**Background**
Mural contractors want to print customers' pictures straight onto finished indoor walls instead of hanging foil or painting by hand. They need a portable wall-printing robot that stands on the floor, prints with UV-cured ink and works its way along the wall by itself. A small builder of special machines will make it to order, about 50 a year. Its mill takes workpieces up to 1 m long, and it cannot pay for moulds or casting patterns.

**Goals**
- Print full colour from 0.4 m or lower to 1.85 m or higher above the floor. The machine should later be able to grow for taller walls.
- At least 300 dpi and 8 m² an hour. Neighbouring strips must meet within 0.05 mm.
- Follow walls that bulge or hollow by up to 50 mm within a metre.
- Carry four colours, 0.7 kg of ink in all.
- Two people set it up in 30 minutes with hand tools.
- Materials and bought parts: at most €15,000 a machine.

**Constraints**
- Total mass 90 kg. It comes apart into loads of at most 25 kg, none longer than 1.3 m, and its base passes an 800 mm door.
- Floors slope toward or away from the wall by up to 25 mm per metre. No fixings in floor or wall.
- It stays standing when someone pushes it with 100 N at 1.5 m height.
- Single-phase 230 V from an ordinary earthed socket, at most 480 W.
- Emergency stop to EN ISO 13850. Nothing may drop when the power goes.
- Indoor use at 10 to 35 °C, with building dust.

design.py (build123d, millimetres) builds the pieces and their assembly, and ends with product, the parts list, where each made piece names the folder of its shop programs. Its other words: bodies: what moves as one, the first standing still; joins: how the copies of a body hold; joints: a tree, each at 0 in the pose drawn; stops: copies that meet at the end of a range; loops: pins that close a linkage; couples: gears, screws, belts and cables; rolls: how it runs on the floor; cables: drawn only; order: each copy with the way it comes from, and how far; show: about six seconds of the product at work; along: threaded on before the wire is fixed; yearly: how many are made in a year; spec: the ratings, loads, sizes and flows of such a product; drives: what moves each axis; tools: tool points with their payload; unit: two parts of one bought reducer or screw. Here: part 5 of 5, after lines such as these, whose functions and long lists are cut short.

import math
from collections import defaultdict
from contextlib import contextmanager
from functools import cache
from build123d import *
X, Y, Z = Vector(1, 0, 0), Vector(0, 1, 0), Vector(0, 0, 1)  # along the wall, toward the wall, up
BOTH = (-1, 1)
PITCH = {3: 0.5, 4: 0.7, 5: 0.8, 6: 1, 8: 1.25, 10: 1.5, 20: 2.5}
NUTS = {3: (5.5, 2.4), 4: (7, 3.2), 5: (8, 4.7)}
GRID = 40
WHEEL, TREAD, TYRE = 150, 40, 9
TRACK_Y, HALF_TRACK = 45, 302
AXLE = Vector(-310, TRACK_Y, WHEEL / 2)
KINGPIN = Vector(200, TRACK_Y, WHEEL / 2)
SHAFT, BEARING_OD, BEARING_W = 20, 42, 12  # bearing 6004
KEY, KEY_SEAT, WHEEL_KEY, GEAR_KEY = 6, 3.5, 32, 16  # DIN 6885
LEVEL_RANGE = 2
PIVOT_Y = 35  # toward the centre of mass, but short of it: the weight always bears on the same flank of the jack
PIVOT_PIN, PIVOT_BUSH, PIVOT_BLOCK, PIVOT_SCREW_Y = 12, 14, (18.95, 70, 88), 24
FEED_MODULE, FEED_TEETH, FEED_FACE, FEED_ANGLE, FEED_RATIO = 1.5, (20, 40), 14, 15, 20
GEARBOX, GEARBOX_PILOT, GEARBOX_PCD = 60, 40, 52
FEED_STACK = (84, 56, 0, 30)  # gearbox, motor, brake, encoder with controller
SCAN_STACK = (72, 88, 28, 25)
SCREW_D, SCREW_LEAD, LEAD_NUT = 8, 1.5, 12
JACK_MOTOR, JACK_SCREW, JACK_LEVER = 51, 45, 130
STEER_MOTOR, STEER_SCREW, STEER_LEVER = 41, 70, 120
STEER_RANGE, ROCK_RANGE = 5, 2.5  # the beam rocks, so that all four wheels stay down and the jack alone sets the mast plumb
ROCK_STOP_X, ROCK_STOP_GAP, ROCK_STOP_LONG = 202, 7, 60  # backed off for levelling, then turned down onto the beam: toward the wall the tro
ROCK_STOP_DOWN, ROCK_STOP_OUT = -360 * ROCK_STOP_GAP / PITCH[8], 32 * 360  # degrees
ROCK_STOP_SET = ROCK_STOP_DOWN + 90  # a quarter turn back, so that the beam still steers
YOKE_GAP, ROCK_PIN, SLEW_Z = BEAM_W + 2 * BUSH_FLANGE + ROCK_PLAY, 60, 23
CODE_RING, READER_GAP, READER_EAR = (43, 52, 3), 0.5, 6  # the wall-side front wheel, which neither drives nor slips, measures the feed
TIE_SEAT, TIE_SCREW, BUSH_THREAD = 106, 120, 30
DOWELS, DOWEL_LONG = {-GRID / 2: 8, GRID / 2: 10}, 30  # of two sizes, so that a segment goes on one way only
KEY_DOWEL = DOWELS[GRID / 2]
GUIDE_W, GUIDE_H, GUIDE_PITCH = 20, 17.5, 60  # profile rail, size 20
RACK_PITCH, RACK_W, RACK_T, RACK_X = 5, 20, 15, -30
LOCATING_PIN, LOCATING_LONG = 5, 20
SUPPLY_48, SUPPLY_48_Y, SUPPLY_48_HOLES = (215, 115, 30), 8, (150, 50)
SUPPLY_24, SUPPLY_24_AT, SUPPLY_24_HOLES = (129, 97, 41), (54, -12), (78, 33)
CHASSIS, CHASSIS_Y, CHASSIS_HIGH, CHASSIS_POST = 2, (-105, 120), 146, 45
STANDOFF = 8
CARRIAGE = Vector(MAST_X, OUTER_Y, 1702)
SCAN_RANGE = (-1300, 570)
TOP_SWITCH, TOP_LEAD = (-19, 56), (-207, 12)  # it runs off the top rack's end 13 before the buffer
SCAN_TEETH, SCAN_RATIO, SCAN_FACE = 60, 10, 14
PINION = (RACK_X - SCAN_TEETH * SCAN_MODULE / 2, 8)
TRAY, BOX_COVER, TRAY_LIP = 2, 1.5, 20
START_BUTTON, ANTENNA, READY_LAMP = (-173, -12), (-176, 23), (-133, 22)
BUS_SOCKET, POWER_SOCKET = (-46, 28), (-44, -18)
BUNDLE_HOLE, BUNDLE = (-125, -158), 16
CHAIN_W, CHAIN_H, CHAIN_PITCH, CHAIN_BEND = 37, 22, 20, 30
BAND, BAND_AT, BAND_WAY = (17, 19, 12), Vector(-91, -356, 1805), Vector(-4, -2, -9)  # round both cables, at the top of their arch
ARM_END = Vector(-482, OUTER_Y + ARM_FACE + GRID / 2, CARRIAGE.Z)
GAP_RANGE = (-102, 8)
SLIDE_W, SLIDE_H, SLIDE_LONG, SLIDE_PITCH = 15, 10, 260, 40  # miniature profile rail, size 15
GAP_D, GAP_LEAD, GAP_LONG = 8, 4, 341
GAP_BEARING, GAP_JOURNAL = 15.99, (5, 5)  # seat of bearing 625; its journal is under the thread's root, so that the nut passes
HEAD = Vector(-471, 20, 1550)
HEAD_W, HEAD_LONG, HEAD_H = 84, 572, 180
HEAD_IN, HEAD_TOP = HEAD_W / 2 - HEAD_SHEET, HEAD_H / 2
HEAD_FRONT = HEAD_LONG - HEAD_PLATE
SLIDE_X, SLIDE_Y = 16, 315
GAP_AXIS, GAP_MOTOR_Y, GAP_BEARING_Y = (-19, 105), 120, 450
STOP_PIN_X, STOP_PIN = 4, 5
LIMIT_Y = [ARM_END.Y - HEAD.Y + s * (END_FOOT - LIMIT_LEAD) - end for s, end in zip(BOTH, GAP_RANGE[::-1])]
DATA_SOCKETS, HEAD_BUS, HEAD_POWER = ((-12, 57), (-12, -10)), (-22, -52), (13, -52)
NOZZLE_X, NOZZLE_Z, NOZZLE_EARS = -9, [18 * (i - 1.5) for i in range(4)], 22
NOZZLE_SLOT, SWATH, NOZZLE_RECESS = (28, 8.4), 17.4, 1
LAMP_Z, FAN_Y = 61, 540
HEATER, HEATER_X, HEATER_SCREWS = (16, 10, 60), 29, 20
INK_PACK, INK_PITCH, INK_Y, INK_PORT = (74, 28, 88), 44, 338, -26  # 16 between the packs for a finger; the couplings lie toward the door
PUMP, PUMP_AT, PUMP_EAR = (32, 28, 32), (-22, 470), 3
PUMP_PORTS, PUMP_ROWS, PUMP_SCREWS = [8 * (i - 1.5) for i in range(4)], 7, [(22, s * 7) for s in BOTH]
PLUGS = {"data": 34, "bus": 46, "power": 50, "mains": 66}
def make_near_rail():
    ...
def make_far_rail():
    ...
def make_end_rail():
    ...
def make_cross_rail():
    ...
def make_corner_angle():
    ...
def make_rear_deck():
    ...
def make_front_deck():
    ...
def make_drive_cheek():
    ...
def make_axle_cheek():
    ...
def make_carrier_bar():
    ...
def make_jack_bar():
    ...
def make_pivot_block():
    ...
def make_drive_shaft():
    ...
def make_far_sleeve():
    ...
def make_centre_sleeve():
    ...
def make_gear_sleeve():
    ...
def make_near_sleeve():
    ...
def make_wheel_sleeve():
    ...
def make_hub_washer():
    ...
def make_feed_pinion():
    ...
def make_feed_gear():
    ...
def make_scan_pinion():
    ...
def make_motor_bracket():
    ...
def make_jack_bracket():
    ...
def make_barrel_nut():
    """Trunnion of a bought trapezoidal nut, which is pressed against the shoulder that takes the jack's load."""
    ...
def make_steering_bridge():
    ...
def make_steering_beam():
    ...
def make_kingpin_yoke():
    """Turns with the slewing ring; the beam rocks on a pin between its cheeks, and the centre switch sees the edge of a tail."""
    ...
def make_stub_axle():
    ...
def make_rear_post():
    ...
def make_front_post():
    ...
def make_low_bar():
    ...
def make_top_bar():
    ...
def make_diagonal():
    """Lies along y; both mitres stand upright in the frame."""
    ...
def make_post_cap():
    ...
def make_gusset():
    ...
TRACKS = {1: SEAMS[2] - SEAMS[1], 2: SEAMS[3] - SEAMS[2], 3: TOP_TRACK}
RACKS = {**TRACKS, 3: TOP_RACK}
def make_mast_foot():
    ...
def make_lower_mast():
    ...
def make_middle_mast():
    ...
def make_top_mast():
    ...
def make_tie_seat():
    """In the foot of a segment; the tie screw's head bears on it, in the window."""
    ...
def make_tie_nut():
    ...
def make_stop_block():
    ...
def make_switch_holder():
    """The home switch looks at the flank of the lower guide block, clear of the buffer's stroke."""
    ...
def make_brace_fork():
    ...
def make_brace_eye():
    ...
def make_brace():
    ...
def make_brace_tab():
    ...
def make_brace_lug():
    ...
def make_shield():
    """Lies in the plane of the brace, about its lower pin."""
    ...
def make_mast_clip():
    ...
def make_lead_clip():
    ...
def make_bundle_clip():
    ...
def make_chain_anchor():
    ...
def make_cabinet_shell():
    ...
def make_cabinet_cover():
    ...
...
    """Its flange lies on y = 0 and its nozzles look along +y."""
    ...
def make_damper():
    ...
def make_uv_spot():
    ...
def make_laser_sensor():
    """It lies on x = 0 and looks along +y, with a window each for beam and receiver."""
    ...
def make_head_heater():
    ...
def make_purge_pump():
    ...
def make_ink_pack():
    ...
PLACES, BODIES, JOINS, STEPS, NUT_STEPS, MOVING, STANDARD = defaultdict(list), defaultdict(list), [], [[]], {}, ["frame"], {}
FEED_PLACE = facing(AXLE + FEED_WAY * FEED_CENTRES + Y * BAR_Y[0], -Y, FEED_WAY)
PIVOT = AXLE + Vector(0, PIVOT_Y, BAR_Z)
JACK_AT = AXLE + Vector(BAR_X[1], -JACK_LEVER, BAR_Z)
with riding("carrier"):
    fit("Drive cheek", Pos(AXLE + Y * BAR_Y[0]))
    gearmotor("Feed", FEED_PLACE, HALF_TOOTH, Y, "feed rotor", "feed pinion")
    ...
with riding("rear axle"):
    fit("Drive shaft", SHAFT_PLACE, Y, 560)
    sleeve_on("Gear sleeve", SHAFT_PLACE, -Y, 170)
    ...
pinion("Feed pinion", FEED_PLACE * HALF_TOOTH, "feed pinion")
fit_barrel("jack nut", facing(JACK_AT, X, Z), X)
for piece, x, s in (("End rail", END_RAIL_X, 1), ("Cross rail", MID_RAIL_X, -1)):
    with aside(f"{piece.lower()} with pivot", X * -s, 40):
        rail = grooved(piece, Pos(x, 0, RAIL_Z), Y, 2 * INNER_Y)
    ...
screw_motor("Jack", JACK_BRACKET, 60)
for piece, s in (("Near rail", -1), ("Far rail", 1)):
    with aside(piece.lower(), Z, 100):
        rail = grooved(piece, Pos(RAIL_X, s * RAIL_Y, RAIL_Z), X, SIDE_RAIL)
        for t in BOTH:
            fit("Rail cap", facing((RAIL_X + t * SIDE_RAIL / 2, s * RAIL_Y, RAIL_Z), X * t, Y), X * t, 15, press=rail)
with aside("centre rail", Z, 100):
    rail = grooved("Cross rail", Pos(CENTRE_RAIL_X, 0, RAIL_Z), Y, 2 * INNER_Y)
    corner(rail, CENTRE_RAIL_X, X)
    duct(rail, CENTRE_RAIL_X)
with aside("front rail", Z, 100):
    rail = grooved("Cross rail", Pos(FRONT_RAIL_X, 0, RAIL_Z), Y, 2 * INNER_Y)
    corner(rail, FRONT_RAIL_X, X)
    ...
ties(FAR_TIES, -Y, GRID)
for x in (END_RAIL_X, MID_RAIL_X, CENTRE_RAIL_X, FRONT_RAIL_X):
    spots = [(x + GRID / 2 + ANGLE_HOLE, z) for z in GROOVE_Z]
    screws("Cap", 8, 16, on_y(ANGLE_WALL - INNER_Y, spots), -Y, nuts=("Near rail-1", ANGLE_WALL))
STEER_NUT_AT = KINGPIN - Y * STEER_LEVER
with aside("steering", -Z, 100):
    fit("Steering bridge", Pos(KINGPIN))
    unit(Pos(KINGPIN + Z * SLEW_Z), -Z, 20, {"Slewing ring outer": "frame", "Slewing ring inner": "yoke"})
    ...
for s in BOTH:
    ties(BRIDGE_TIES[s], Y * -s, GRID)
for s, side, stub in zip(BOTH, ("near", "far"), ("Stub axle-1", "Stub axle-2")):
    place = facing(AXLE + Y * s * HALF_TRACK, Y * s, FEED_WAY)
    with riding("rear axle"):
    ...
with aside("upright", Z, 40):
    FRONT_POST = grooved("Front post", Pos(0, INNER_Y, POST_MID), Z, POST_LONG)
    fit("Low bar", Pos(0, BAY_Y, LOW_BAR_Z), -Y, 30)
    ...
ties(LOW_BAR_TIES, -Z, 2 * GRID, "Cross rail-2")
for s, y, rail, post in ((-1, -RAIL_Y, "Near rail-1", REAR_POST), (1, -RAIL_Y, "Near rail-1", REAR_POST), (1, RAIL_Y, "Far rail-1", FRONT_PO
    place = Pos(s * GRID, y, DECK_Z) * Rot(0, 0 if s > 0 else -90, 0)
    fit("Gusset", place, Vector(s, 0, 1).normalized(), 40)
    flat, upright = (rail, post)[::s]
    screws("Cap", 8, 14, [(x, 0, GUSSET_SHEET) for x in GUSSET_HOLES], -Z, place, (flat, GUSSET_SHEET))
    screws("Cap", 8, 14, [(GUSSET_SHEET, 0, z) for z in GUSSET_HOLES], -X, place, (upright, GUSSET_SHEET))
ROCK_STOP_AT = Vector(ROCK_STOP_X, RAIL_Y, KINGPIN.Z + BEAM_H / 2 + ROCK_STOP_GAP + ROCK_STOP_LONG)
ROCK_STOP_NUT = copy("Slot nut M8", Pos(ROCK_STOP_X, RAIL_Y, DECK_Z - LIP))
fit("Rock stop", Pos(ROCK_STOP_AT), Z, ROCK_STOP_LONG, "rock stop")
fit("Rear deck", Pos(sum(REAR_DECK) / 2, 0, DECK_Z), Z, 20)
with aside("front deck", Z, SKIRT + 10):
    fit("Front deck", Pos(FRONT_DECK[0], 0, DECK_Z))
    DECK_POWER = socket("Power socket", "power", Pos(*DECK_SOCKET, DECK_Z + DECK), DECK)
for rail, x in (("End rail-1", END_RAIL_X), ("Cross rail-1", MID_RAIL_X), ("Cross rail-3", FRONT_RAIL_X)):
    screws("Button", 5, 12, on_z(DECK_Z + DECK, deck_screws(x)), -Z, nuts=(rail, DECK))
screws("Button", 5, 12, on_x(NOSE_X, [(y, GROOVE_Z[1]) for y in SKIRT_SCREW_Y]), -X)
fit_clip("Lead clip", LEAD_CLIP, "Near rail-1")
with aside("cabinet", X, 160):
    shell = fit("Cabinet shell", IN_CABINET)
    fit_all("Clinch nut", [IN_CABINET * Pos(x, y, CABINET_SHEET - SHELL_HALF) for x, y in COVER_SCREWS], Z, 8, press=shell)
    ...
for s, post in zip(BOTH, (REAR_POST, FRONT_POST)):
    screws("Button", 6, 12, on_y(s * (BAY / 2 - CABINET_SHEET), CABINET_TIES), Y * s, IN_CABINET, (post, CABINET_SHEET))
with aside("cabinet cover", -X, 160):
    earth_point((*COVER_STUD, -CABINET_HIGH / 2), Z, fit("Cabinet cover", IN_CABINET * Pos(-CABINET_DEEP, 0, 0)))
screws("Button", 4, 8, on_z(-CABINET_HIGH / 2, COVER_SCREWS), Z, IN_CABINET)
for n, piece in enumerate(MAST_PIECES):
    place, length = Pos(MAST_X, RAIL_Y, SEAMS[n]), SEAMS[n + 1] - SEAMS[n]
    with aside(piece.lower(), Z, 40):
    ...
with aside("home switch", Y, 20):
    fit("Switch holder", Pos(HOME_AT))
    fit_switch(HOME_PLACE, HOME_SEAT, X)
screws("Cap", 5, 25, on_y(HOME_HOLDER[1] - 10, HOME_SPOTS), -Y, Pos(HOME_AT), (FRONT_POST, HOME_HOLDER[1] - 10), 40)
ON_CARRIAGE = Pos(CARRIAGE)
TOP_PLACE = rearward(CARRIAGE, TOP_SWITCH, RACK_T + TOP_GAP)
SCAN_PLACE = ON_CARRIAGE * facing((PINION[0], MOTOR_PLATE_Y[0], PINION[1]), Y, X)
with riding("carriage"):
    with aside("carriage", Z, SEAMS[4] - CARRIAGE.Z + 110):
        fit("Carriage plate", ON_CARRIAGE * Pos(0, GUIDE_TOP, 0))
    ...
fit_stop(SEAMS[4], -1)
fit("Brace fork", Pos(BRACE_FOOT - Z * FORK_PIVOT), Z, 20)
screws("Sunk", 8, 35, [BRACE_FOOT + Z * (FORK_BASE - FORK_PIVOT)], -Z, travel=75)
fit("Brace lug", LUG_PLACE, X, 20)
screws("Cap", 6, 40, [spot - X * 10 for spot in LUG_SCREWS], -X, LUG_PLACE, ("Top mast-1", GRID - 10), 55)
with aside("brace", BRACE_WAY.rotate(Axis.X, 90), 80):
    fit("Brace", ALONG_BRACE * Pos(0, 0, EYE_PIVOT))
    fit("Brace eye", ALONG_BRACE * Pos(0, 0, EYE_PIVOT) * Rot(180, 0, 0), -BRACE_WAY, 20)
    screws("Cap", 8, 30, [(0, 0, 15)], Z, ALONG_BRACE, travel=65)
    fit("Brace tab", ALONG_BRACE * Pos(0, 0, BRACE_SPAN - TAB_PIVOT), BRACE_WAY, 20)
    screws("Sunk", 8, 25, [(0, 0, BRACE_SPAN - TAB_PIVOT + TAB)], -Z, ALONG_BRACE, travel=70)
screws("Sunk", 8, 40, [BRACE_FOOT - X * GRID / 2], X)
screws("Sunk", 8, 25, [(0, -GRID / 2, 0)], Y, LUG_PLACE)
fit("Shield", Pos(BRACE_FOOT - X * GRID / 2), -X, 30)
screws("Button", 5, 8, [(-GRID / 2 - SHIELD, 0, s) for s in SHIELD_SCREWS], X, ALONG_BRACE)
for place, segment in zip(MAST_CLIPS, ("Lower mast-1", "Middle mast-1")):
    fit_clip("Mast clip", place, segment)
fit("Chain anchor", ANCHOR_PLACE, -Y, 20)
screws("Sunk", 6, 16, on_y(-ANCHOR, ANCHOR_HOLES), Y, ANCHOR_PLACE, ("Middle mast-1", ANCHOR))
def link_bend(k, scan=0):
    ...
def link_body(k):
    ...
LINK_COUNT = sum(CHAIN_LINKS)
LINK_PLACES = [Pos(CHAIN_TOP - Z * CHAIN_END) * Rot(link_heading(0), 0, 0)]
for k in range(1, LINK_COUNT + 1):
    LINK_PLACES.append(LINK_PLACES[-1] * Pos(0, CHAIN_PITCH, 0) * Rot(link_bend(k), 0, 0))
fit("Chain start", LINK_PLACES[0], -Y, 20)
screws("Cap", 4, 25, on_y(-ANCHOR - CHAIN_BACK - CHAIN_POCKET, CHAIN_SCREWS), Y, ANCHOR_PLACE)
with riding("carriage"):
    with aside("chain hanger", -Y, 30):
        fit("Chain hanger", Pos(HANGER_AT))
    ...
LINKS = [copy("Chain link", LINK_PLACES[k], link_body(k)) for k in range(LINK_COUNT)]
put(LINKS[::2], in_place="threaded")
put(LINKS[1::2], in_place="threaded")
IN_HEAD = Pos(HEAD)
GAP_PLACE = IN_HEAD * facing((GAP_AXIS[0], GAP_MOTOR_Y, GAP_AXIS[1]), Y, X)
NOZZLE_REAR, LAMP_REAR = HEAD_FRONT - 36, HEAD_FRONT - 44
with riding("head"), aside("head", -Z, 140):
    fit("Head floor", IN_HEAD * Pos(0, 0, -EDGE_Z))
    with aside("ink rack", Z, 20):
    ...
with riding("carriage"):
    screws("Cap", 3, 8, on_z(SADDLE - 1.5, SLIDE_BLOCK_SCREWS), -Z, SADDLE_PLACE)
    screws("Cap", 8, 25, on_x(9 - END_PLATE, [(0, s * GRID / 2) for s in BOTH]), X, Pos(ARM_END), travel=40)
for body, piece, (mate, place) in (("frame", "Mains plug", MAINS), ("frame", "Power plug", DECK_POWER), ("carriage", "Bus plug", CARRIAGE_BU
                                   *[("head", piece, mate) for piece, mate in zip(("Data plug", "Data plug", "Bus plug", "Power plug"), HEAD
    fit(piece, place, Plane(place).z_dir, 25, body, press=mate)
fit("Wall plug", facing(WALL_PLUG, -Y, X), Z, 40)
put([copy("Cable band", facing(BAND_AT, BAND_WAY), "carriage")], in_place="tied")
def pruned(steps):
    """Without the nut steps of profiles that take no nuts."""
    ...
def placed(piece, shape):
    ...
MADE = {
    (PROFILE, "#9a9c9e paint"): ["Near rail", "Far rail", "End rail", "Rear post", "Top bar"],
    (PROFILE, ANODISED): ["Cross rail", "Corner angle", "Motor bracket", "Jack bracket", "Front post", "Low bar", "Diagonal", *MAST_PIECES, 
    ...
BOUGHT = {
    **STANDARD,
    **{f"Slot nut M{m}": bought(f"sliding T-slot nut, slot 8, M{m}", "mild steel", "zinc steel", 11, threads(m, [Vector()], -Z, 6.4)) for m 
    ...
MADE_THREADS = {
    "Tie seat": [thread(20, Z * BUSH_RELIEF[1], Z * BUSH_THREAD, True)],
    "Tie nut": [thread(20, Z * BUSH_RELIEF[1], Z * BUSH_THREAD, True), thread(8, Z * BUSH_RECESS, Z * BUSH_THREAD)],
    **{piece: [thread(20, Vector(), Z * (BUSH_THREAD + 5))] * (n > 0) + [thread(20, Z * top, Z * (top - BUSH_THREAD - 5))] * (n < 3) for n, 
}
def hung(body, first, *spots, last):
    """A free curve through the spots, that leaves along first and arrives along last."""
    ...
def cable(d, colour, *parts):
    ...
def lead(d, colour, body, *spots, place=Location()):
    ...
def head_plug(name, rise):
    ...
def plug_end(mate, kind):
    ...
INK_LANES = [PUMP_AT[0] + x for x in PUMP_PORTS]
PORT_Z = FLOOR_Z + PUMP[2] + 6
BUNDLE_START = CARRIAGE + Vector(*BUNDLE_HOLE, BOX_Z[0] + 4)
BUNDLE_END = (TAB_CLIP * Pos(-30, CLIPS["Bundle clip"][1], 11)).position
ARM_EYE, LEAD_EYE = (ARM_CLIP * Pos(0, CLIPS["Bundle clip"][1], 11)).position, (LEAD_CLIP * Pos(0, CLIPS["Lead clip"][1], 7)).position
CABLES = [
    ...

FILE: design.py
    # carriage box
    *[lead(d, colour, "carriage", *spots, place=ON_CARRIAGE) for d, colour, *spots in (
        (5, "grey", (POWER_SOCKET[0], -253, POWER_SOCKET[1]), (POWER_SOCKET[0], -237, POWER_SOCKET[1]), (-137, -237, -8), (-137, -101, -8), (-185, -101, -8), (-185, -101, -26)),
        (4, "violet", (BUS_SOCKET[0], -253, BUS_SOCKET[1]), (BUS_SOCKET[0], -238, BUS_SOCKET[1]), (-128, -238, 34), (-128, -95, 34), (-195, -95, 34), (-195, -95, -26)),
        (4, "black", (PINION[0] - 14, -240, PINION[1]), (PINION[0] - 14, -255, PINION[1]), (-116, -255, PINION[1]), (-116, -89, PINION[1]), (-185, -89, PINION[1]), (-185, -89, -26)),  # scan motor
        (3, "yellow", (PINION[0] + 14, -240, PINION[1]), (PINION[0] + 14, -250, PINION[1]), (PINION[0] + 14, -250, -32), (-112, -250, -32), (-112, -77, -32), (-150, -77, -12), (-185, -77, -12), (-185, -77, -26)),  # safe torque off
        (3, "yellow", (-97.5, -193, -11.8), (-121, -193, -11.8), (-121, -220, -11.8), (PINION[0] - GEARBOX / 2, -220, -11.8)),  # brake coil, on the controller's brake output
        (2.5, "yellow", (START_BUTTON[0] - 6, -251, START_BUTTON[1]), (START_BUTTON[0] - 6, -240, START_BUTTON[1]), (-212, -215, 6), (-212, -71, 6), (-185, -71, 6), (-185, -71, -26)),  # reset
        (3, "grey", (TOP_PLACE * Pos(0, 0, -33)).position, (TOP_SWITCH[0], 62, TOP_SWITCH[1]), (TOP_LEAD[0], 62, TOP_SWITCH[1]), (TOP_LEAD[0], 10, TOP_SWITCH[1]), (TOP_LEAD[0], 10, TOP_LEAD[1]),
         (TOP_LEAD[0], -40, TOP_LEAD[1]), (-185, -47, TOP_LEAD[1]), (-185, -47, -26)),
        (3, "red", (-195, -83, -26), (-195, -83, 0), (-209, -100, 0), (-209, -140, 0), (-194, -160, 0), (-194, -160, -32.4)),  # computer
        (2.5, "grey", (START_BUTTON[0], -251, START_BUTTON[1]), (START_BUTTON[0], -198, START_BUTTON[1]), (START_BUTTON[0], -198, -32.4)),
        (2, "black", (ANTENNA[0], -265, ANTENNA[1]), (ANTENNA[0], -235, ANTENNA[1]), (-182, -198, ANTENNA[1]), (-182, -198, -32.4)),
        (2, "yellow", (READY_LAMP[0], -257, READY_LAMP[1]), (READY_LAMP[0], -245, READY_LAMP[1]), (-160, -198, READY_LAMP[1]), (-160, -198, -32.4)),
        *[(4, colour, (x, y, low), (x, y, top), (BUNDLE_HOLE[0] + dx, BUNDLE_HOLE[1] + dy, top), BUNDLE_START + (dx, dy, 0)) for colour, x, y, low, top, dx, dy in (
            ("black", -160, -125, -18, 0, -3, -3), ("black", -178, -125, -18, 16, -3, 3), ("grey", -185, -65, -26, 22, 3, 3), ("grey", -195, -59, -26, 28, 3, -3))])],
    # sleeved bundle to the head, and its four leads
    cable(BUNDLE, "black", hung("carriage", -Z, BUNDLE_START, BUNDLE_START - Z * 12, last=-Z), hung("carriage", Y, (-205, 125, 1583), (-225, 222, 1592), (-255, 282, 1628), ARM_EYE + X * 12, last=-X),
          hung("carriage", -X, ARM_EYE - X * 12, (-392, 338, 1684), (-455, 392, 1718), (-512, 333, 1719), last=-Y),
          hung("head", (0, -1, -0.1), (-510, 175, 1706), BUNDLE_END + Y * 42, last=-Y), [["head", list(BUNDLE_END), list(-Y)]]),
    *[cable(d, colour, hung("head", -Y, BUNDLE_END + (dx, 0, dz), *spots, plug_end(mate, kind), last=Y)) for mate, (kind, d, colour, dx, dz, *spots) in zip(HEAD_SOCKETS, (
        ("data", 5, "black", -3, -3, (-468, -55, 1640)), ("data", 5, "black", 3, -3, (-458, -62, 1625), (-470, -62, 1562)),
        ("bus", 5, "grey", -3, 3, (-462, -68, 1630), (-478, -78, 1535)), ("power", 6, "grey", 3, 3, (-452, -70, 1635), (-446, -90, 1550))))],
    # head
    *[lead(d, colour, "head", *spots, place=IN_HEAD) for d, colour, *spots in (
        (4, "red", *head_plug("usb", 46), (DATA_SOCKETS[0][0], 45, DATA_SOCKETS[0][1]), (DATA_SOCKETS[0][0], 22, DATA_SOCKETS[0][1])),
        (4, "black", *head_plug("net", 46), (DATA_SOCKETS[1][0], 22, DATA_SOCKETS[1][1])),
        (4, "grey", *head_plug("bus", 56), (HEAD_BUS[0], 60, HEAD_BUS[1]), (HEAD_BUS[0], 22, HEAD_BUS[1])),
        (4, "grey", *head_plug("power", 21), (HEAD_POWER[0], 42, HEAD_POWER[1]), (HEAD_POWER[0], 22, HEAD_POWER[1])),
        (4, "black", *head_plug("gap", 53), (GAP_AXIS[0], 62, 66), (GAP_AXIS[0], 62, GAP_AXIS[1] - 20)),
        *[(3, "grey", *head_plug(name, rise), (HEAD_W / 2 - STANDOFF - rise, y - 30, 42), (GAP_AXIS[0], y, 42), (GAP_AXIS[0], y, HEAD_TOP - 32.5)) for name, rise, y in zip(("near limit", "far limit"), (56, 44), LIMIT_Y)],
        *[(3, colour, *head_plug(f"{name} {k}", rise), (lane, 215, 50 + 5 * k), (lane, 440, 50 + 5 * k), (lane, 462, z), (x, y - 16, z), (x, y, z))
          for name, colour, rise, lane, targets in (
              ("lamp", "violet", 36, -2, [(-2, LAMP_REAR, s * (LAMP_Z - 2.5)) for s in BOTH]),
              ("fan", "red", 30, 4, [(-s * (HEAD_IN - 5), FAN_Y - 20, s * LAMP_Z) for s in BOTH[::-1]])) for k, (x, y, z) in enumerate(targets, 1)],
        *[(3, "blue", *head_plug(f"laser {k}", 14), (22 + 4 * k, 222, 55), (22 + 4 * k, y, 55), (22 + 4 * k, y, z), (HEAD_W / 2, y, z)) for k, (y, z) in enumerate(LASER_LEADS, 1)],
        (4, "grey", *head_plug("pump", 24), (10, 215, 45), (10, 440, 45), (10, PUMP_AT[1], -65), (PUMP_AT[0] + PUMP[0] / 2, PUMP_AT[1], -65)),  # two cores
        (4, "grey", *head_plug("heater", 24), (14, 215, 40), (14, 440, 40), (HEATER_X, 500, 0), (HEATER_X, HEAD_FRONT - HEATER[1], 0)),  # four cores
        *[(1, "white", *head_plug(f"head {i + 1}", 12 + 2 * i), (22 - 2 * i, 245, 66), (22 - 2 * i, 450, 66), (3, 500, z), (3, NOZZLE_REAR, z)) for i, z in enumerate(NOZZLE_Z)],  # ribbons
        *[(4, "black", HEAD + at + (INK_PORT, 0, INK_PACK[2] + 8), (at.X + INK_PORT, at.Y, 50 - 4 * i), (x, PUMP_AT[1] - PUMP_ROWS, 50 - 4 * i), (x, PUMP_AT[1] - PUMP_ROWS, PORT_Z))
          for i, (at, x) in enumerate(zip(INK_PLACES, INK_LANES))],  # ink tubes to the pump
        *[(4, "black", (x, PUMP_AT[1] + PUMP_ROWS, PORT_Z), (x, PUMP_AT[1] + PUMP_ROWS, z), (NOZZLE_X - 8, NOZZLE_REAR - 36, z)) for x, z in zip(INK_LANES, NOZZLE_Z)])],  # and on to the dampers
]


def joint(name, kind, on, moves, at, axis, travel=None, **more):
    return {"name": name, "type": kind, "on": on, "moves": moves, "at": list(at), "axis": list(axis), **({"range": list(travel)} if travel else {}), **more}


def stroke(lever, degrees):
    return [s * (lever * math.tan(math.radians(degrees)) + 0.05) for s in BOTH]


def scan_pass(start, end):
    """One stroke of the carriage at printing speed."""
    step = int(math.copysign(6 * CHAIN_PITCH, end - start))
    rolling = [k for k in range(1, LINK_COUNT) if k != LINK_COUNT - 18]
    return [{"move": {"scan": z, **{link_body(k): link_bend(k, z) - link_bend(k) for k in rolling}}, "seconds": abs(step) / SCAN_SPEED, "steady": True}
            for z in range(start + step, end + step, step)]


SCAN_SPEED, SCAN_TURN = 500, 360 / (SCAN_TEETH * RACK_PITCH)  # millimetres a second; degrees of the pinion a millimetre
FEED_START, FEED_STEP = 150, math.degrees(SWATH / WHEEL)  # degrees of the axle; half a swath a pass gives 370 dpi
FEED_SECONDS = 0.6  # it slows with 9 N, less than the rolling drag, so the gears stay on one flank; the read head ends the step to 0.015

if __name__ == "__main__":
    assembly = Compound(children=[
        PLACES["Drive cheek"][0] * make_drive_cheek(),  # Drive cheek-1
        PLACES["Feed gearbox"][0] * make_gearbox(FEED_STACK),  # Feed gearbox-1
        PLACES["Feed stator"][0] * make_stator(FEED_STACK),  # Feed stator-1
        PLACES["Feed controller"][0] * make_controller(FEED_STACK),  # Feed controller-1
        PLACES["Feed rotor"][0] * make_rotor(FEED_STACK),  # Feed rotor-1
        PLACES["Feed output"][0] * make_gearbox_shaft(FEED_STACK),  # Feed output-1
        PLACES["Carrier bar"][0] * make_carrier_bar(),  # Carrier bar-1
        *placed("Pivot pin", make_pin(PIVOT_PIN, 45)),  # Pivot pin
        PLACES["Jack bar"][0] * make_jack_bar(),  # Jack bar-1
        PLACES["Axle cheek"][0] * make_axle_cheek(),  # Axle cheek-1
        *placed("Bearing 6004 inner", make_ring(SHAFT, 27, BEARING_W)),  # Bearing 6004 inner
        *placed("Bearing 6004 outer", make_ring(27.6, BEARING_OD, BEARING_W)),  # Bearing 6004 outer
        PLACES["Centre sleeve"][0] * make_centre_sleeve(),  # Centre sleeve-1
        PLACES["Drive shaft"][0] * make_drive_shaft(),  # Drive shaft-1
        PLACES["Gear sleeve"][0] * make_gear_sleeve(),  # Gear sleeve-1
        PLACES["Gear key"][0] * make_key(GEAR_KEY),  # Gear key-1
        PLACES["Feed gear"][0] * make_feed_gear(),  # Feed gear-1
        PLACES["Near sleeve"][0] * make_near_sleeve(),  # Near sleeve-1
        PLACES["Far sleeve"][0] * make_far_sleeve(),  # Far sleeve-1
        PLACES["Feed pinion"][0] * make_feed_pinion(),  # Feed pinion-1
        *placed("Pinion washer", make_ring(5.3, 20, 1.5)),  # Pinion washer
        *placed("Barrel nut", make_barrel_nut()),  # Barrel nut
        *placed("Lead nut", make_lead_nut()),  # Lead nut
        PLACES["End rail"][0] * make_end_rail(),  # End rail-1
        *placed("Pivot block", make_pivot_block()),  # Pivot block
        *placed("Pivot bush", make_pivot_bush()),  # Pivot bush
        *placed("Corner angle", make_corner_angle()),  # Corner angle
        *placed("Cross rail", make_cross_rail()),  # Cross rail
        *placed("Duct liner", make_duct_liner()),  # Duct liner
        PLACES["Jack bracket"][0] * make_jack_bracket(),  # Jack bracket-1
        PLACES["Motor bracket"][0] * make_motor_bracket(),  # Motor bracket-1
        PLACES["Jack motor"][0] * make_screw_motor(JACK_MOTOR),  # Jack motor-1
        PLACES["Jack screw"][0] * make_screw_rotor(SCREW_D, JACK_SCREW, 34, JACK_MOTOR),  # Jack screw-1
        PLACES["Near rail"][0] * make_near_rail(),  # Near rail-1
        *placed("Rail cap", make_end_cap()),  # Rail cap
        PLACES["Far rail"][0] * make_far_rail(),  # Far rail-1
        *placed("Board spacer", make_ring(4.3, 10, STANDOFF)),  # Board spacer
        PLACES["Platform board"][0] * make_platform_board(),  # Platform board-1
        PLACES["Inclinometer"][0] * make_inclinometer(),  # Inclinometer-1
        PLACES["Steering bridge"][0] * make_steering_bridge(),  # Steering bridge-1
        PLACES["Slewing ring outer"][0] * make_slew_outer(),  # Slewing ring outer-1
        PLACES["Slewing ring inner"][0] * make_slew_inner(),  # Slewing ring inner-1
        *placed("Proximity switch", make_proximity_switch()),  # Proximity switch
        *placed("Switch nut", make_nut(8, 13, 4)),  # Switch nut
        PLACES["Kingpin yoke"][0] * make_kingpin_yoke(),  # Kingpin yoke-1
        PLACES["Steering beam"][0] * make_steering_beam(),  # Steering beam-1
        *placed("Stub axle", make_stub_axle()),  # Stub axle
        PLACES["Read head"][0] * make_read_head(),  # Read head-1
        PLACES["Rock pin"][0] * make_pin(PIVOT_PIN, ROCK_PIN),  # Rock pin-1
        PLACES["Steer motor"][0] * make_screw_motor(STEER_MOTOR),  # Steer motor-1
        PLACES["Steer screw"][0] * make_screw_rotor(SCREW_D, STEER_SCREW, 34, STEER_MOTOR),  # Steer screw-1
        *placed("Wheel key", make_key(WHEEL_KEY)),  # Wheel key
        *placed("Drive wheel", make_drive_wheel()),  # Drive wheel
        *placed("Drive tyre", make_tyre()),  # Drive tyre
        *placed("Hub washer", make_hub_washer()),  # Hub washer
        *placed("Free wheel", make_free_wheel()),  # Free wheel
        *placed("Free tyre", make_tyre()),  # Free tyre
        *placed("Wheel sleeve", make_wheel_sleeve()),  # Wheel sleeve
        PLACES["Code ring"][0] * make_ring(*CODE_RING),  # Code ring-1
        PLACES["Rock stop"][0] * make_thumb_screw(8, ROCK_STOP_LONG),  # Rock stop-1
        PLACES["Rear post"][0] * make_rear_post(),  # Rear post-1
        PLACES["Front post"][0] * make_front_post(),  # Front post-1
        PLACES["Low bar"][0] * make_low_bar(),  # Low bar-1
        PLACES["Diagonal"][0] * make_diagonal(),  # Diagonal-1
        *placed("Key dowel", make_pin(KEY_DOWEL, DOWEL_LONG)),  # Key dowel
        PLACES["Top bar"][0] * make_top_bar(),  # Top bar-1
        PLACES["Post cap"][0] * make_post_cap(),  # Post cap-1
        *placed("Gusset", make_gusset()),  # Gusset
        PLACES["Rear deck"][0] * make_rear_deck(),  # Rear deck-1
        PLACES["Front deck"][0] * make_front_deck(),  # Front deck-1
        *placed("Power socket", make_socket("power")),  # Power socket
        *placed("Nut M3", make_nut(3, *NUTS[3])),  # Nut M3
        PLACES["Lead clip"][0] * make_lead_clip(),  # Lead clip-1
        PLACES["Cabinet shell"][0] * make_cabinet_shell(),  # Cabinet shell-1
        *placed("Clinch nut", make_clinch_nut()),  # Clinch nut
        *placed("Clinch stud", make_pin(4, 8)),  # Clinch stud
        *placed("Earth tag", make_ring(4.3, 9, 0.8)),  # Earth tag
        *placed("Toothed washer", make_ring(4.3, 8, 0.5)),  # Toothed washer
        *placed("Nut M4", make_nut(4, *NUTS[4])),  # Nut M4
        PLACES["Din rail"][0] * make_din_rail(),  # Din rail-1
        PLACES["Stop disc"][0] * make_ring(22.3, 52, 1),  # Stop disc-1
        PLACES["Stop collar"][0] * make_stop_collar(),  # Stop collar-1
        PLACES["Stop knob"][0] * make_stop_knob(),  # Stop knob-1
        PLACES["Stop contacts"][0] * make_stop_contacts(),  # Stop contacts-1
        PLACES["Mains inlet"][0] * make_socket("mains"),  # Mains inlet-1
        PLACES["Inlet plate"][0] * make_inlet_plate(),  # Inlet plate-1
        PLACES["Mains switch"][0] * make_mains_switch(),  # Mains switch-1
        PLACES["Reset button"][0] * make_reset_button(),  # Reset button-1
        *placed("Panel nut M12", make_nut(12, 14, 2.5)),  # Panel nut M12
        *placed("Gland", make_gland()),  # Gland
        *placed("Gland nut", make_nut(12, 15, 4)),  # Gland nut
        PLACES["Cabinet fan"][0] * make_fan(60, 25, 50, 4),  # Cabinet fan-1
        PLACES["Drive supply"][0] * make_supply(SUPPLY_48, SUPPLY_48_HOLES, 4),  # Drive supply-1
        *placed("Chassis post", make_nut(4, 7, CHASSIS_POST)),  # Chassis post
        PLACES["Cabinet chassis"][0] * make_cabinet_chassis(),  # Cabinet chassis-1
        *placed("Clinch standoff", make_ring(3, 4.2, STANDOFF)),  # Clinch standoff
        PLACES["Logic supply"][0] * make_supply(SUPPLY_24, SUPPLY_24_HOLES, 3),  # Logic supply-1
        PLACES["Main board"][0] * make_main_board(),  # Main board-1
        PLACES["Mains filter"][0] * make_din_module("Mains filter"),  # Mains filter-1
        PLACES["Contactor"][0] * make_din_module("Contactor"),  # Contactor-1
        PLACES["Safety relay"][0] * make_din_module("Safety relay"),  # Safety relay-1
        PLACES["Brake chopper"][0] * make_brake_chopper(),  # Brake chopper-1
        PLACES["Cabinet cover"][0] * make_cabinet_cover(),  # Cabinet cover-1
        PLACES["Mast foot"][0] * make_mast_foot(),  # Mast foot-1
        *placed("Mast dowel", make_pin(DOWELS[-GRID / 2], DOWEL_LONG)),  # Mast dowel
        *placed("Stop block", make_stop_block()),  # Stop block
        *placed("Buffer", make_buffer()),  # Buffer
        *placed("Tie nut", make_tie_nut()),  # Tie nut
        PLACES["Lower mast"][0] * make_lower_mast(),  # Lower mast-1
        *placed("Tie seat", make_tie_seat()),  # Tie seat
        PLACES["Lower guide"][0] * make_guide_rail(TRACKS[1]),  # Lower guide-1
        *placed("Locating pin", make_pin(LOCATING_PIN, LOCATING_LONG)),  # Locating pin
        PLACES["Lower rack"][0] * make_rack(RACKS[1]),  # Lower rack-1
        PLACES["Middle mast"][0] * make_middle_mast(),  # Middle mast-1
        PLACES["Middle guide"][0] * make_guide_rail(TRACKS[2]),  # Middle guide-1
        PLACES["Middle rack"][0] * make_rack(RACKS[2]),  # Middle rack-1
        PLACES["Top mast"][0] * make_top_mast(),  # Top mast-1
        PLACES["Top guide"][0] * make_guide_rail(TRACKS[3]),  # Top guide-1
        PLACES["Top rack"][0] * make_rack(RACKS[3]),  # Top rack-1
        PLACES["Switch holder"][0] * make_switch_holder(),  # Switch holder-1
        PLACES["Carriage plate"][0] * make_carriage_plate(),  # Carriage plate-1
        *placed("Guide block", make_guide_block()),  # Guide block
        *placed("Carriage spacer", make_carriage_spacer()),  # Carriage spacer
        PLACES["Motor plate"][0] * make_motor_plate(),  # Motor plate-1
        PLACES["Scan gearbox"][0] * make_gearbox(SCAN_STACK),  # Scan gearbox-1
        PLACES["Scan stator"][0] * make_stator(SCAN_STACK),  # Scan stator-1
        PLACES["Scan controller"][0] * make_controller(SCAN_STACK),  # Scan controller-1
        PLACES["Scan brake"][0] * make_scan_brake(),  # Scan brake-1
        PLACES["Scan rotor"][0] * make_rotor(SCAN_STACK),  # Scan rotor-1
        PLACES["Scan output"][0] * make_gearbox_shaft(SCAN_STACK),  # Scan output-1
        PLACES["Scan pinion"][0] * make_scan_pinion(),  # Scan pinion-1
        PLACES["Pinion shroud"][0] * make_pinion_shroud(),  # Pinion shroud-1
        PLACES["Carriage tray"][0] * make_carriage_tray(),  # Carriage tray-1
        PLACES["Bundle grommet"][0] * make_grommet(24, 19, TRAY),  # Bundle grommet-1
        PLACES["Start button"][0] * make_start_button(),  # Start button-1
        PLACES["Start button nut"][0] * make_nut(30, 34, 4),  # Start button nut-1
        PLACES["Antenna"][0] * make_antenna(),  # Antenna-1
        *placed("Panel nut M8", make_nut(8, 11, 2.5)),  # Panel nut M8
        PLACES["Ready lamp"][0] * make_ready_lamp(),  # Ready lamp-1
        *placed("Bus socket", make_socket("bus")),  # Bus socket
        PLACES["Chain boom"][0] * make_chain_boom(),  # Chain boom-1
        PLACES["Boom post"][0] * make_boom_post(),  # Boom post-1
        PLACES["Computer"][0] * make_computer(),  # Computer-1
        PLACES["Terminal strip"][0] * make_terminal_strip(),  # Terminal strip-1
        PLACES["Carriage cover"][0] * make_carriage_cover(),  # Carriage cover-1
        PLACES["Cross arm"][0] * make_cross_arm(),  # Cross arm-1
        PLACES["Arm cap"][0] * make_end_cap(),  # Arm cap-1
        PLACES["Slide saddle"][0] * make_slide_saddle(),  # Slide saddle-1
        *placed("Bundle clip", make_bundle_clip()),  # Bundle clip
        PLACES["Brace fork"][0] * make_brace_fork(),  # Brace fork-1
        PLACES["Brace lug"][0] * make_brace_lug(),  # Brace lug-1
        PLACES["Brace"][0] * make_brace(),  # Brace-1
        PLACES["Brace eye"][0] * make_brace_eye(),  # Brace eye-1
        PLACES["Brace tab"][0] * make_brace_tab(),  # Brace tab-1

        PLACES["Shield"][0] * make_shield(),  # Shield-1
        *placed("Mast clip", make_mast_clip()),  # Mast clip
        PLACES["Chain anchor"][0] * make_chain_anchor(),  # Chain anchor-1
        PLACES["Chain start"][0] * make_chain_end(-1),  # Chain start-1
        PLACES["Chain hanger"][0] * make_chain_hanger(),  # Chain hanger-1
        PLACES["Chain finish"][0] * make_chain_end(1),  # Chain finish-1
        *placed("Chain link", make_chain_link()),  # Chain link
        PLACES["Head floor"][0] * make_head_floor(),  # Head floor-1
        PLACES["Ink rack"][0] * make_ink_rack(),  # Ink rack-1
        *placed("Door magnet", make_pin(8, 3)),  # Door magnet
        PLACES["Purge pump"][0] * make_purge_pump(),  # Purge pump-1
        PLACES["Nozzle plate"][0] * make_nozzle_plate(),  # Nozzle plate-1
        *placed("Head gasket", make_head_gasket()),  # Head gasket
        *placed("Print head", make_print_head()),  # Print head
        *placed("Damper", make_damper()),  # Damper
        *placed("UV spot", make_uv_spot()),  # UV spot
        PLACES["Head heater"][0] * make_head_heater(),  # Head heater-1
        *placed("Laser sensor", make_laser_sensor()),  # Laser sensor
        PLACES["Head top"][0] * make_head_top(),  # Head top-1
        PLACES["Slide rail"][0] * make_slide_rail(),  # Slide rail-1
        *placed("Slide block", make_slide_block()),  # Slide block
        *placed("Stop pin", make_pin(STOP_PIN, 16)),  # Stop pin
        PLACES["Gap motor block"][0] * make_gap_motor_block(),  # Gap motor block-1
        PLACES["Gap motor"][0] * make_gap_motor(),  # Gap motor-1
        PLACES["Gap screw"][0] * make_screw_rotor(GAP_D, GAP_LONG, 25, 48, GAP_JOURNAL),  # Gap screw-1
        PLACES["Arm end plate"][0] * make_arm_end_plate(),  # Arm end plate-1
        PLACES["Gap nut"][0] * make_gap_nut(),  # Gap nut-1
        PLACES["Gap bearing block"][0] * make_gap_bearing_block(),  # Gap bearing block-1
        PLACES["Bearing 625 inner"][0] * make_ring(GAP_JOURNAL[0], 8.5, GAP_JOURNAL[1]),  # Bearing 625 inner-1
        PLACES["Bearing 625 outer"][0] * make_ring(9, 16, GAP_JOURNAL[1]),  # Bearing 625 outer-1
        PLACES["Head back"][0] * make_head_back(),  # Head back-1
        PLACES["Red socket"][0] * make_socket("data"),  # Red socket-1
        PLACES["Black socket"][0] * make_socket("data"),  # Black socket-1
        PLACES["Nut M5"][0] * make_nut(5, *NUTS[5]),  # Nut M5-1
        PLACES["Head left side"][0] * make_head_left_side(),  # Head left side-1
        *placed("Lamp fan", make_fan(40, 10, 32, 3)),  # Lamp fan
        PLACES["Head right side"][0] * make_head_right_side(),  # Head right side-1
        PLACES["Head board"][0] * make_head_board(),  # Head board-1
        PLACES["Nozzle cap"][0] * make_nozzle_cap(),  # Nozzle cap-1
        PLACES["Cap seal"][0] * make_cap_seal(),  # Cap seal-1
        *placed("Cap thumb screw", make_thumb_screw(4, 12)),  # Cap thumb screw
        *placed("Ink pack", make_ink_pack()),  # Ink pack
        PLACES["Ink door"][0] * make_ink_door(),  # Ink door-1
        PLACES["Mains plug"][0] * make_plug("mains", PLUGS["mains"]),  # Mains plug-1
        *placed("Power plug", make_plug("power", PLUGS["power"])),  # Power plug
        *placed("Bus plug", make_plug("bus", PLUGS["bus"])),  # Bus plug
        *placed("Data plug", make_plug("data", PLUGS["data"])),  # Data plug
        PLACES["Wall plug"][0] * make_wall_plug(),  # Wall plug-1
        PLACES["Cable band"][0] * make_ring(*BAND),  # Cable band-1
        *placed("Button screw M3x10", make_button_screw(3, 10)),  # Button screw M3x10
        *placed("Button screw M3x6", make_button_screw(3, 6)),  # Button screw M3x6
        *placed("Button screw M3x8", make_button_screw(3, 8)),  # Button screw M3x8
        *placed("Button screw M4x10", make_button_screw(4, 10)),  # Button screw M4x10
        *placed("Button screw M4x12", make_button_screw(4, 12)),  # Button screw M4x12
        *placed("Button screw M4x30", make_button_screw(4, 30)),  # Button screw M4x30
        *placed("Button screw M4x5", make_button_screw(4, 5)),  # Button screw M4x5
        *placed("Button screw M4x8", make_button_screw(4, 8)),  # Button screw M4x8
        *placed("Button screw M5x12", make_button_screw(5, 12)),  # Button screw M5x12
        *placed("Button screw M5x16", make_button_screw(5, 16)),  # Button screw M5x16
        *placed("Button screw M5x8", make_button_screw(5, 8)),  # Button screw M5x8
        *placed("Button screw M6x12", make_button_screw(6, 12)),  # Button screw M6x12
        *placed("Button screw M8x16", make_button_screw(8, 16)),  # Button screw M8x16
        *placed("Cap screw M3x10", make_cap_screw(3, 10)),  # Cap screw M3x10
        *placed("Cap screw M3x12", make_cap_screw(3, 12)),  # Cap screw M3x12
        *placed("Cap screw M3x8", make_cap_screw(3, 8)),  # Cap screw M3x8
        *placed("Cap screw M4x16", make_cap_screw(4, 16)),  # Cap screw M4x16
        *placed("Cap screw M4x20", make_cap_screw(4, 20)),  # Cap screw M4x20
        *placed("Cap screw M4x25", make_cap_screw(4, 25)),  # Cap screw M4x25
        *placed("Cap screw M5x10", make_cap_screw(5, 10)),  # Cap screw M5x10
        *placed("Cap screw M5x12", make_cap_screw(5, 12)),  # Cap screw M5x12
        *placed("Cap screw M5x20", make_cap_screw(5, 20)),  # Cap screw M5x20
        *placed("Cap screw M5x25", make_cap_screw(5, 25)),  # Cap screw M5x25
        *placed("Cap screw M5x30", make_cap_screw(5, 30)),  # Cap screw M5x30
        *placed("Cap screw M5x45", make_cap_screw(5, 45)),  # Cap screw M5x45
        *placed("Cap screw M6x16", make_cap_screw(6, 16)),  # Cap screw M6x16
        *placed("Cap screw M6x20", make_cap_screw(6, 20)),  # Cap screw M6x20
        *placed("Cap screw M6x25", make_cap_screw(6, 25)),  # Cap screw M6x25
        *placed("Cap screw M6x40", make_cap_screw(6, 40)),  # Cap screw M6x40
        *placed("Cap screw M8x120", make_cap_screw(8, TIE_SCREW)),  # Cap screw M8x120
        *placed("Cap screw M8x14", make_cap_screw(8, 14)),  # Cap screw M8x14
        *placed("Cap screw M8x16", make_cap_screw(8, 16)),  # Cap screw M8x16
        *placed("Cap screw M8x20", make_cap_screw(8, 20)),  # Cap screw M8x20
        *placed("Cap screw M8x25", make_cap_screw(8, 25)),  # Cap screw M8x25
        PLACES["Cap screw M8x30"][0] * make_cap_screw(8, 30),  # Cap screw M8x30-1
        *placed("Cap screw M8x40", make_cap_screw(8, 40)),  # Cap screw M8x40
        *placed("Cap screw M8x45", make_cap_screw(8, 45)),  # Cap screw M8x45
        *placed("Cap screw M8x60", make_cap_screw(8, 60)),  # Cap screw M8x60
        *placed("Cap screw M8x75", make_cap_screw(8, 75)),  # Cap screw M8x75
        *placed("Cap screw M8x90", make_cap_screw(8, 90)),  # Cap screw M8x90
        *placed("Slot nut M4", make_slot_nut(4)),  # Slot nut M4
        *placed("Slot nut M5", make_slot_nut(5)),  # Slot nut M5
        *placed("Slot nut M6", make_slot_nut(6)),  # Slot nut M6
        *placed("Slot nut M8", make_slot_nut(8)),  # Slot nut M8
        *placed("Sunk screw M3x12", make_sunk_screw(3, 12)),  # Sunk screw M3x12
        *placed("Sunk screw M3x16", make_sunk_screw(3, 16)),  # Sunk screw M3x16
        *placed("Sunk screw M4x16", make_sunk_screw(4, 16)),  # Sunk screw M4x16
        *placed("Sunk screw M6x16", make_sunk_screw(6, 16)),  # Sunk screw M6x16
        *placed("Sunk screw M8x25", make_sunk_screw(8, 25)),  # Sunk screw M8x25
        PLACES["Sunk screw M8x35"][0] * make_sunk_screw(8, 35),  # Sunk screw M8x35-1
        PLACES["Sunk screw M8x40"][0] * make_sunk_screw(8, 40),  # Sunk screw M8x40-1
    ])

product = {
    "name": "Portable UV inkjet wall printer",
    "yearly": 50,
    "pieces": {**{piece: {"folder": piece.lower().replace(" ", "_"), "material": material, "finish": finish, **({"threads": MADE_THREADS[piece]} if piece in MADE_THREADS else {})}
                  for (material, finish), pieces in MADE.items() for piece in pieces}, **BOUGHT},
    "bodies": {"frame": BODIES["frame"], **BODIES},
    "joins": JOINS,
    "joints": [
        joint("level", "hinge", "frame", "carrier", PIVOT, X, (-LEVEL_RANGE, LEVEL_RANGE)),  # in use the axle stays on the floor and the frame leans
        joint("jack screw", "hinge", "frame", "jack screw", JACK_AT, Z),
        joint("jack nut", "slide", "frame", "jack nut", JACK_AT, Z, stroke(JACK_LEVER + PIVOT_Y, LEVEL_RANGE)),
        joint("feed", "hinge", "carrier", "rear axle", AXLE, Y),
        joint("feed pinion", "hinge", "carrier", "feed pinion", FEED_PLACE.position, Y),
        joint("feed rotor", "hinge", "carrier", "feed rotor", FEED_PLACE.position, Y),
        joint("steer", "hinge", "frame", "yoke", KINGPIN + Z * SLEW_Z, Z, (-STEER_RANGE, STEER_RANGE)),
        joint("rock", "hinge", "yoke", "beam", KINGPIN, X, (-ROCK_RANGE, ROCK_RANGE), holds_by="load"),
        joint("rock stop", "screw", "frame", "rock stop", ROCK_STOP_AT, Z, (ROCK_STOP_DOWN, ROCK_STOP_OUT), pitch=PITCH[8], comes_out=True),
        joint("steer screw", "hinge", "frame", "steer screw", STEER_NUT_AT, X),
        joint("steer nut", "slide", "frame", "steer nut", STEER_NUT_AT, X, stroke(STEER_LEVER, STEER_RANGE)),
        joint("near wheel", "hinge", "beam", "near wheel", KINGPIN - Y * HALF_TRACK, Y),
        joint("far wheel", "hinge", "beam", "far wheel", KINGPIN + Y * HALF_TRACK, Y),
        joint("scan", "slide", "frame", "carriage", CARRIAGE + Vector(GRID / 2, GUIDE_H / 2, 0), Z, SCAN_RANGE),
        joint("scan pinion", "hinge", "carriage", "scan pinion", SCAN_PLACE.position, Y),
        joint("scan rotor", "hinge", "carriage", "scan rotor", SCAN_PLACE.position, Y),
        joint("gap", "slide", "carriage", "head", (HEAD.X + SLIDE_X, ARM_END.Y, HEAD.Z + HEAD_TOP + SLIDE_H / 2), Y, GAP_RANGE),
        joint("gap screw", "hinge", "head", "gap screw", GAP_PLACE.position, Y),
        *[joint(link_body(k), "hinge", link_body(k - 1), link_body(k), LINK_PLACES[k].position, X, (-CHAIN_BEND - link_bend(k), 1 - link_bend(k)), limp=True) for k in range(LINK_COUNT)],
    ],
    "stops": [
        {"joint": "rock", "at": -ROCK_RANGE, "between": ["Steering beam-1", "Near rail-1"]},
        {"joint": "rock", "at": ROCK_RANGE, "between": ["Steering beam-1", "Far rail-1"]},
        {"joint": "rock stop", "at": ROCK_STOP_DOWN, "between": ["Rock stop-1", "Steering beam-1"]},
        {"joint": "scan", "at": SCAN_RANGE[0], "between": ["Carriage plate-1", "Buffer-1"]},
        {"joint": "scan", "at": SCAN_RANGE[1], "between": ["Carriage plate-1", "Buffer-2"]},
        {"joint": "gap", "at": GAP_RANGE[0], "between": ["Slide block-2", "Stop pin-2"]},
        {"joint": "gap", "at": GAP_RANGE[1], "between": ["Slide block-1", "Stop pin-1"]},
    ],
    "loops": [
        {"between": ["carrier", "jack nut"], "type": "slot", "at": list(JACK_AT), "axis": list(X), "along": list(Y)},
        {"between": ["beam", "steer nut"], "type": "slot", "at": list(STEER_NUT_AT), "axis": list(Z), "along": list(Y)},
        {"between": [link_body(LINK_COUNT - 1), "carriage"], "at": list(LINK_PLACES[-1].position), "axis": list(X)},
    ],
    "couples": [
        {"follows": "feed pinion", "drive": "feed", "ratio": -FEED_TEETH[1] / FEED_TEETH[0], "between": ["Feed pinion-1", "Feed gear-1"]},
        {"follows": "feed rotor", "drive": "feed pinion", "ratio": FEED_RATIO, "between": ["Feed rotor-1", "Feed output-1"], "unit": True},
        {"follows": "jack screw", "drive": "jack nut", "ratio": -360 / SCREW_LEAD, "between": ["Jack screw-1", "Lead nut-1"]},
        {"follows": "steer screw", "drive": "steer nut", "ratio": -360 / SCREW_LEAD, "between": ["Steer screw-1", "Lead nut-2"]},
        {"follows": "scan pinion", "drive": "scan", "ratio": SCAN_TURN, "between": ["Scan pinion-1", "Middle rack-1"], "unit": True},
        {"follows": "scan rotor", "drive": "scan pinion", "ratio": SCAN_RATIO, "between": ["Scan rotor-1", "Scan output-1"], "unit": True},
        {"follows": "gap screw", "drive": "gap", "ratio": 360 / GAP_LEAD, "between": ["Gap screw-1", "Gap nut-1"]},
    ],
    "drives": [  # rated: at most half the holding torque (0.4 on the scan, at 1000 rpm), through the gearing and its losses
        {"joint": "feed", "by": ["Feed stator-1", "Feed rotor-1"], "rated": 22, "peak": 44, "speed": 60},
        {"joint": "level", "by": ["Jack motor-1", "Jack screw-1"], "rated": 80, "peak": 160, "speed": 2},  # the weight asks 34, and 62 with the mast 2 degrees off plumb
        {"joint": "steer", "by": ["Steer motor-1", "Steer screw-1"], "rated": 45, "peak": 90, "speed": 3},
        {"joint": "scan", "by": ["Scan stator-1", "Scan rotor-1"], "rated": 280, "peak": 500, "speed": SCAN_SPEED, "brake": True},  # peak: the gearbox's 24 N m; the brake holds 630 N
        {"joint": "gap", "by": ["Gap motor-1", "Gap screw-1"], "rated": 150, "peak": 300, "speed": 40},
    ],
    "tools": [{"on": "Nozzle plate-1", "at": list(HEAD + Vector(NOZZLE_X, HEAD_LONG, 0)), "payload_kg": 0.7}],
    "rolls": {"along": list(X), "wheels": [["feed", "Drive tyre-1"], ["feed", "Drive tyre-2"], ["near wheel", "Free tyre-1"], ["far wheel", "Free tyre-2"]], "driven_by": "feed"},
    "cables": CABLES,
    "order": pruned(STEPS[0]),
    "show": [
        {"move": {"gap": -100, "level": 0.12, "steer": 4}, "seconds": 0.7},
        {"move": {"feed": FEED_START, "level": 0, "steer": 0}, "seconds": 0.9},
        {"move": {"rock stop": ROCK_STOP_SET, "gap": 0}, "light": True, "seconds": 0.5},
        *scan_pass(0, 360),
        {"move": {"feed": FEED_START + FEED_STEP}, "seconds": FEED_SECONDS},
        *scan_pass(360, -600),
        {"move": {"feed": FEED_START + 2 * FEED_STEP}, "seconds": FEED_SECONDS},
        *scan_pass(-600, 0),
    ],
    "spec": {"grams": 90000, "volts": 230, "watts": 480, "hot": {"Head heater-1": 35}},
}
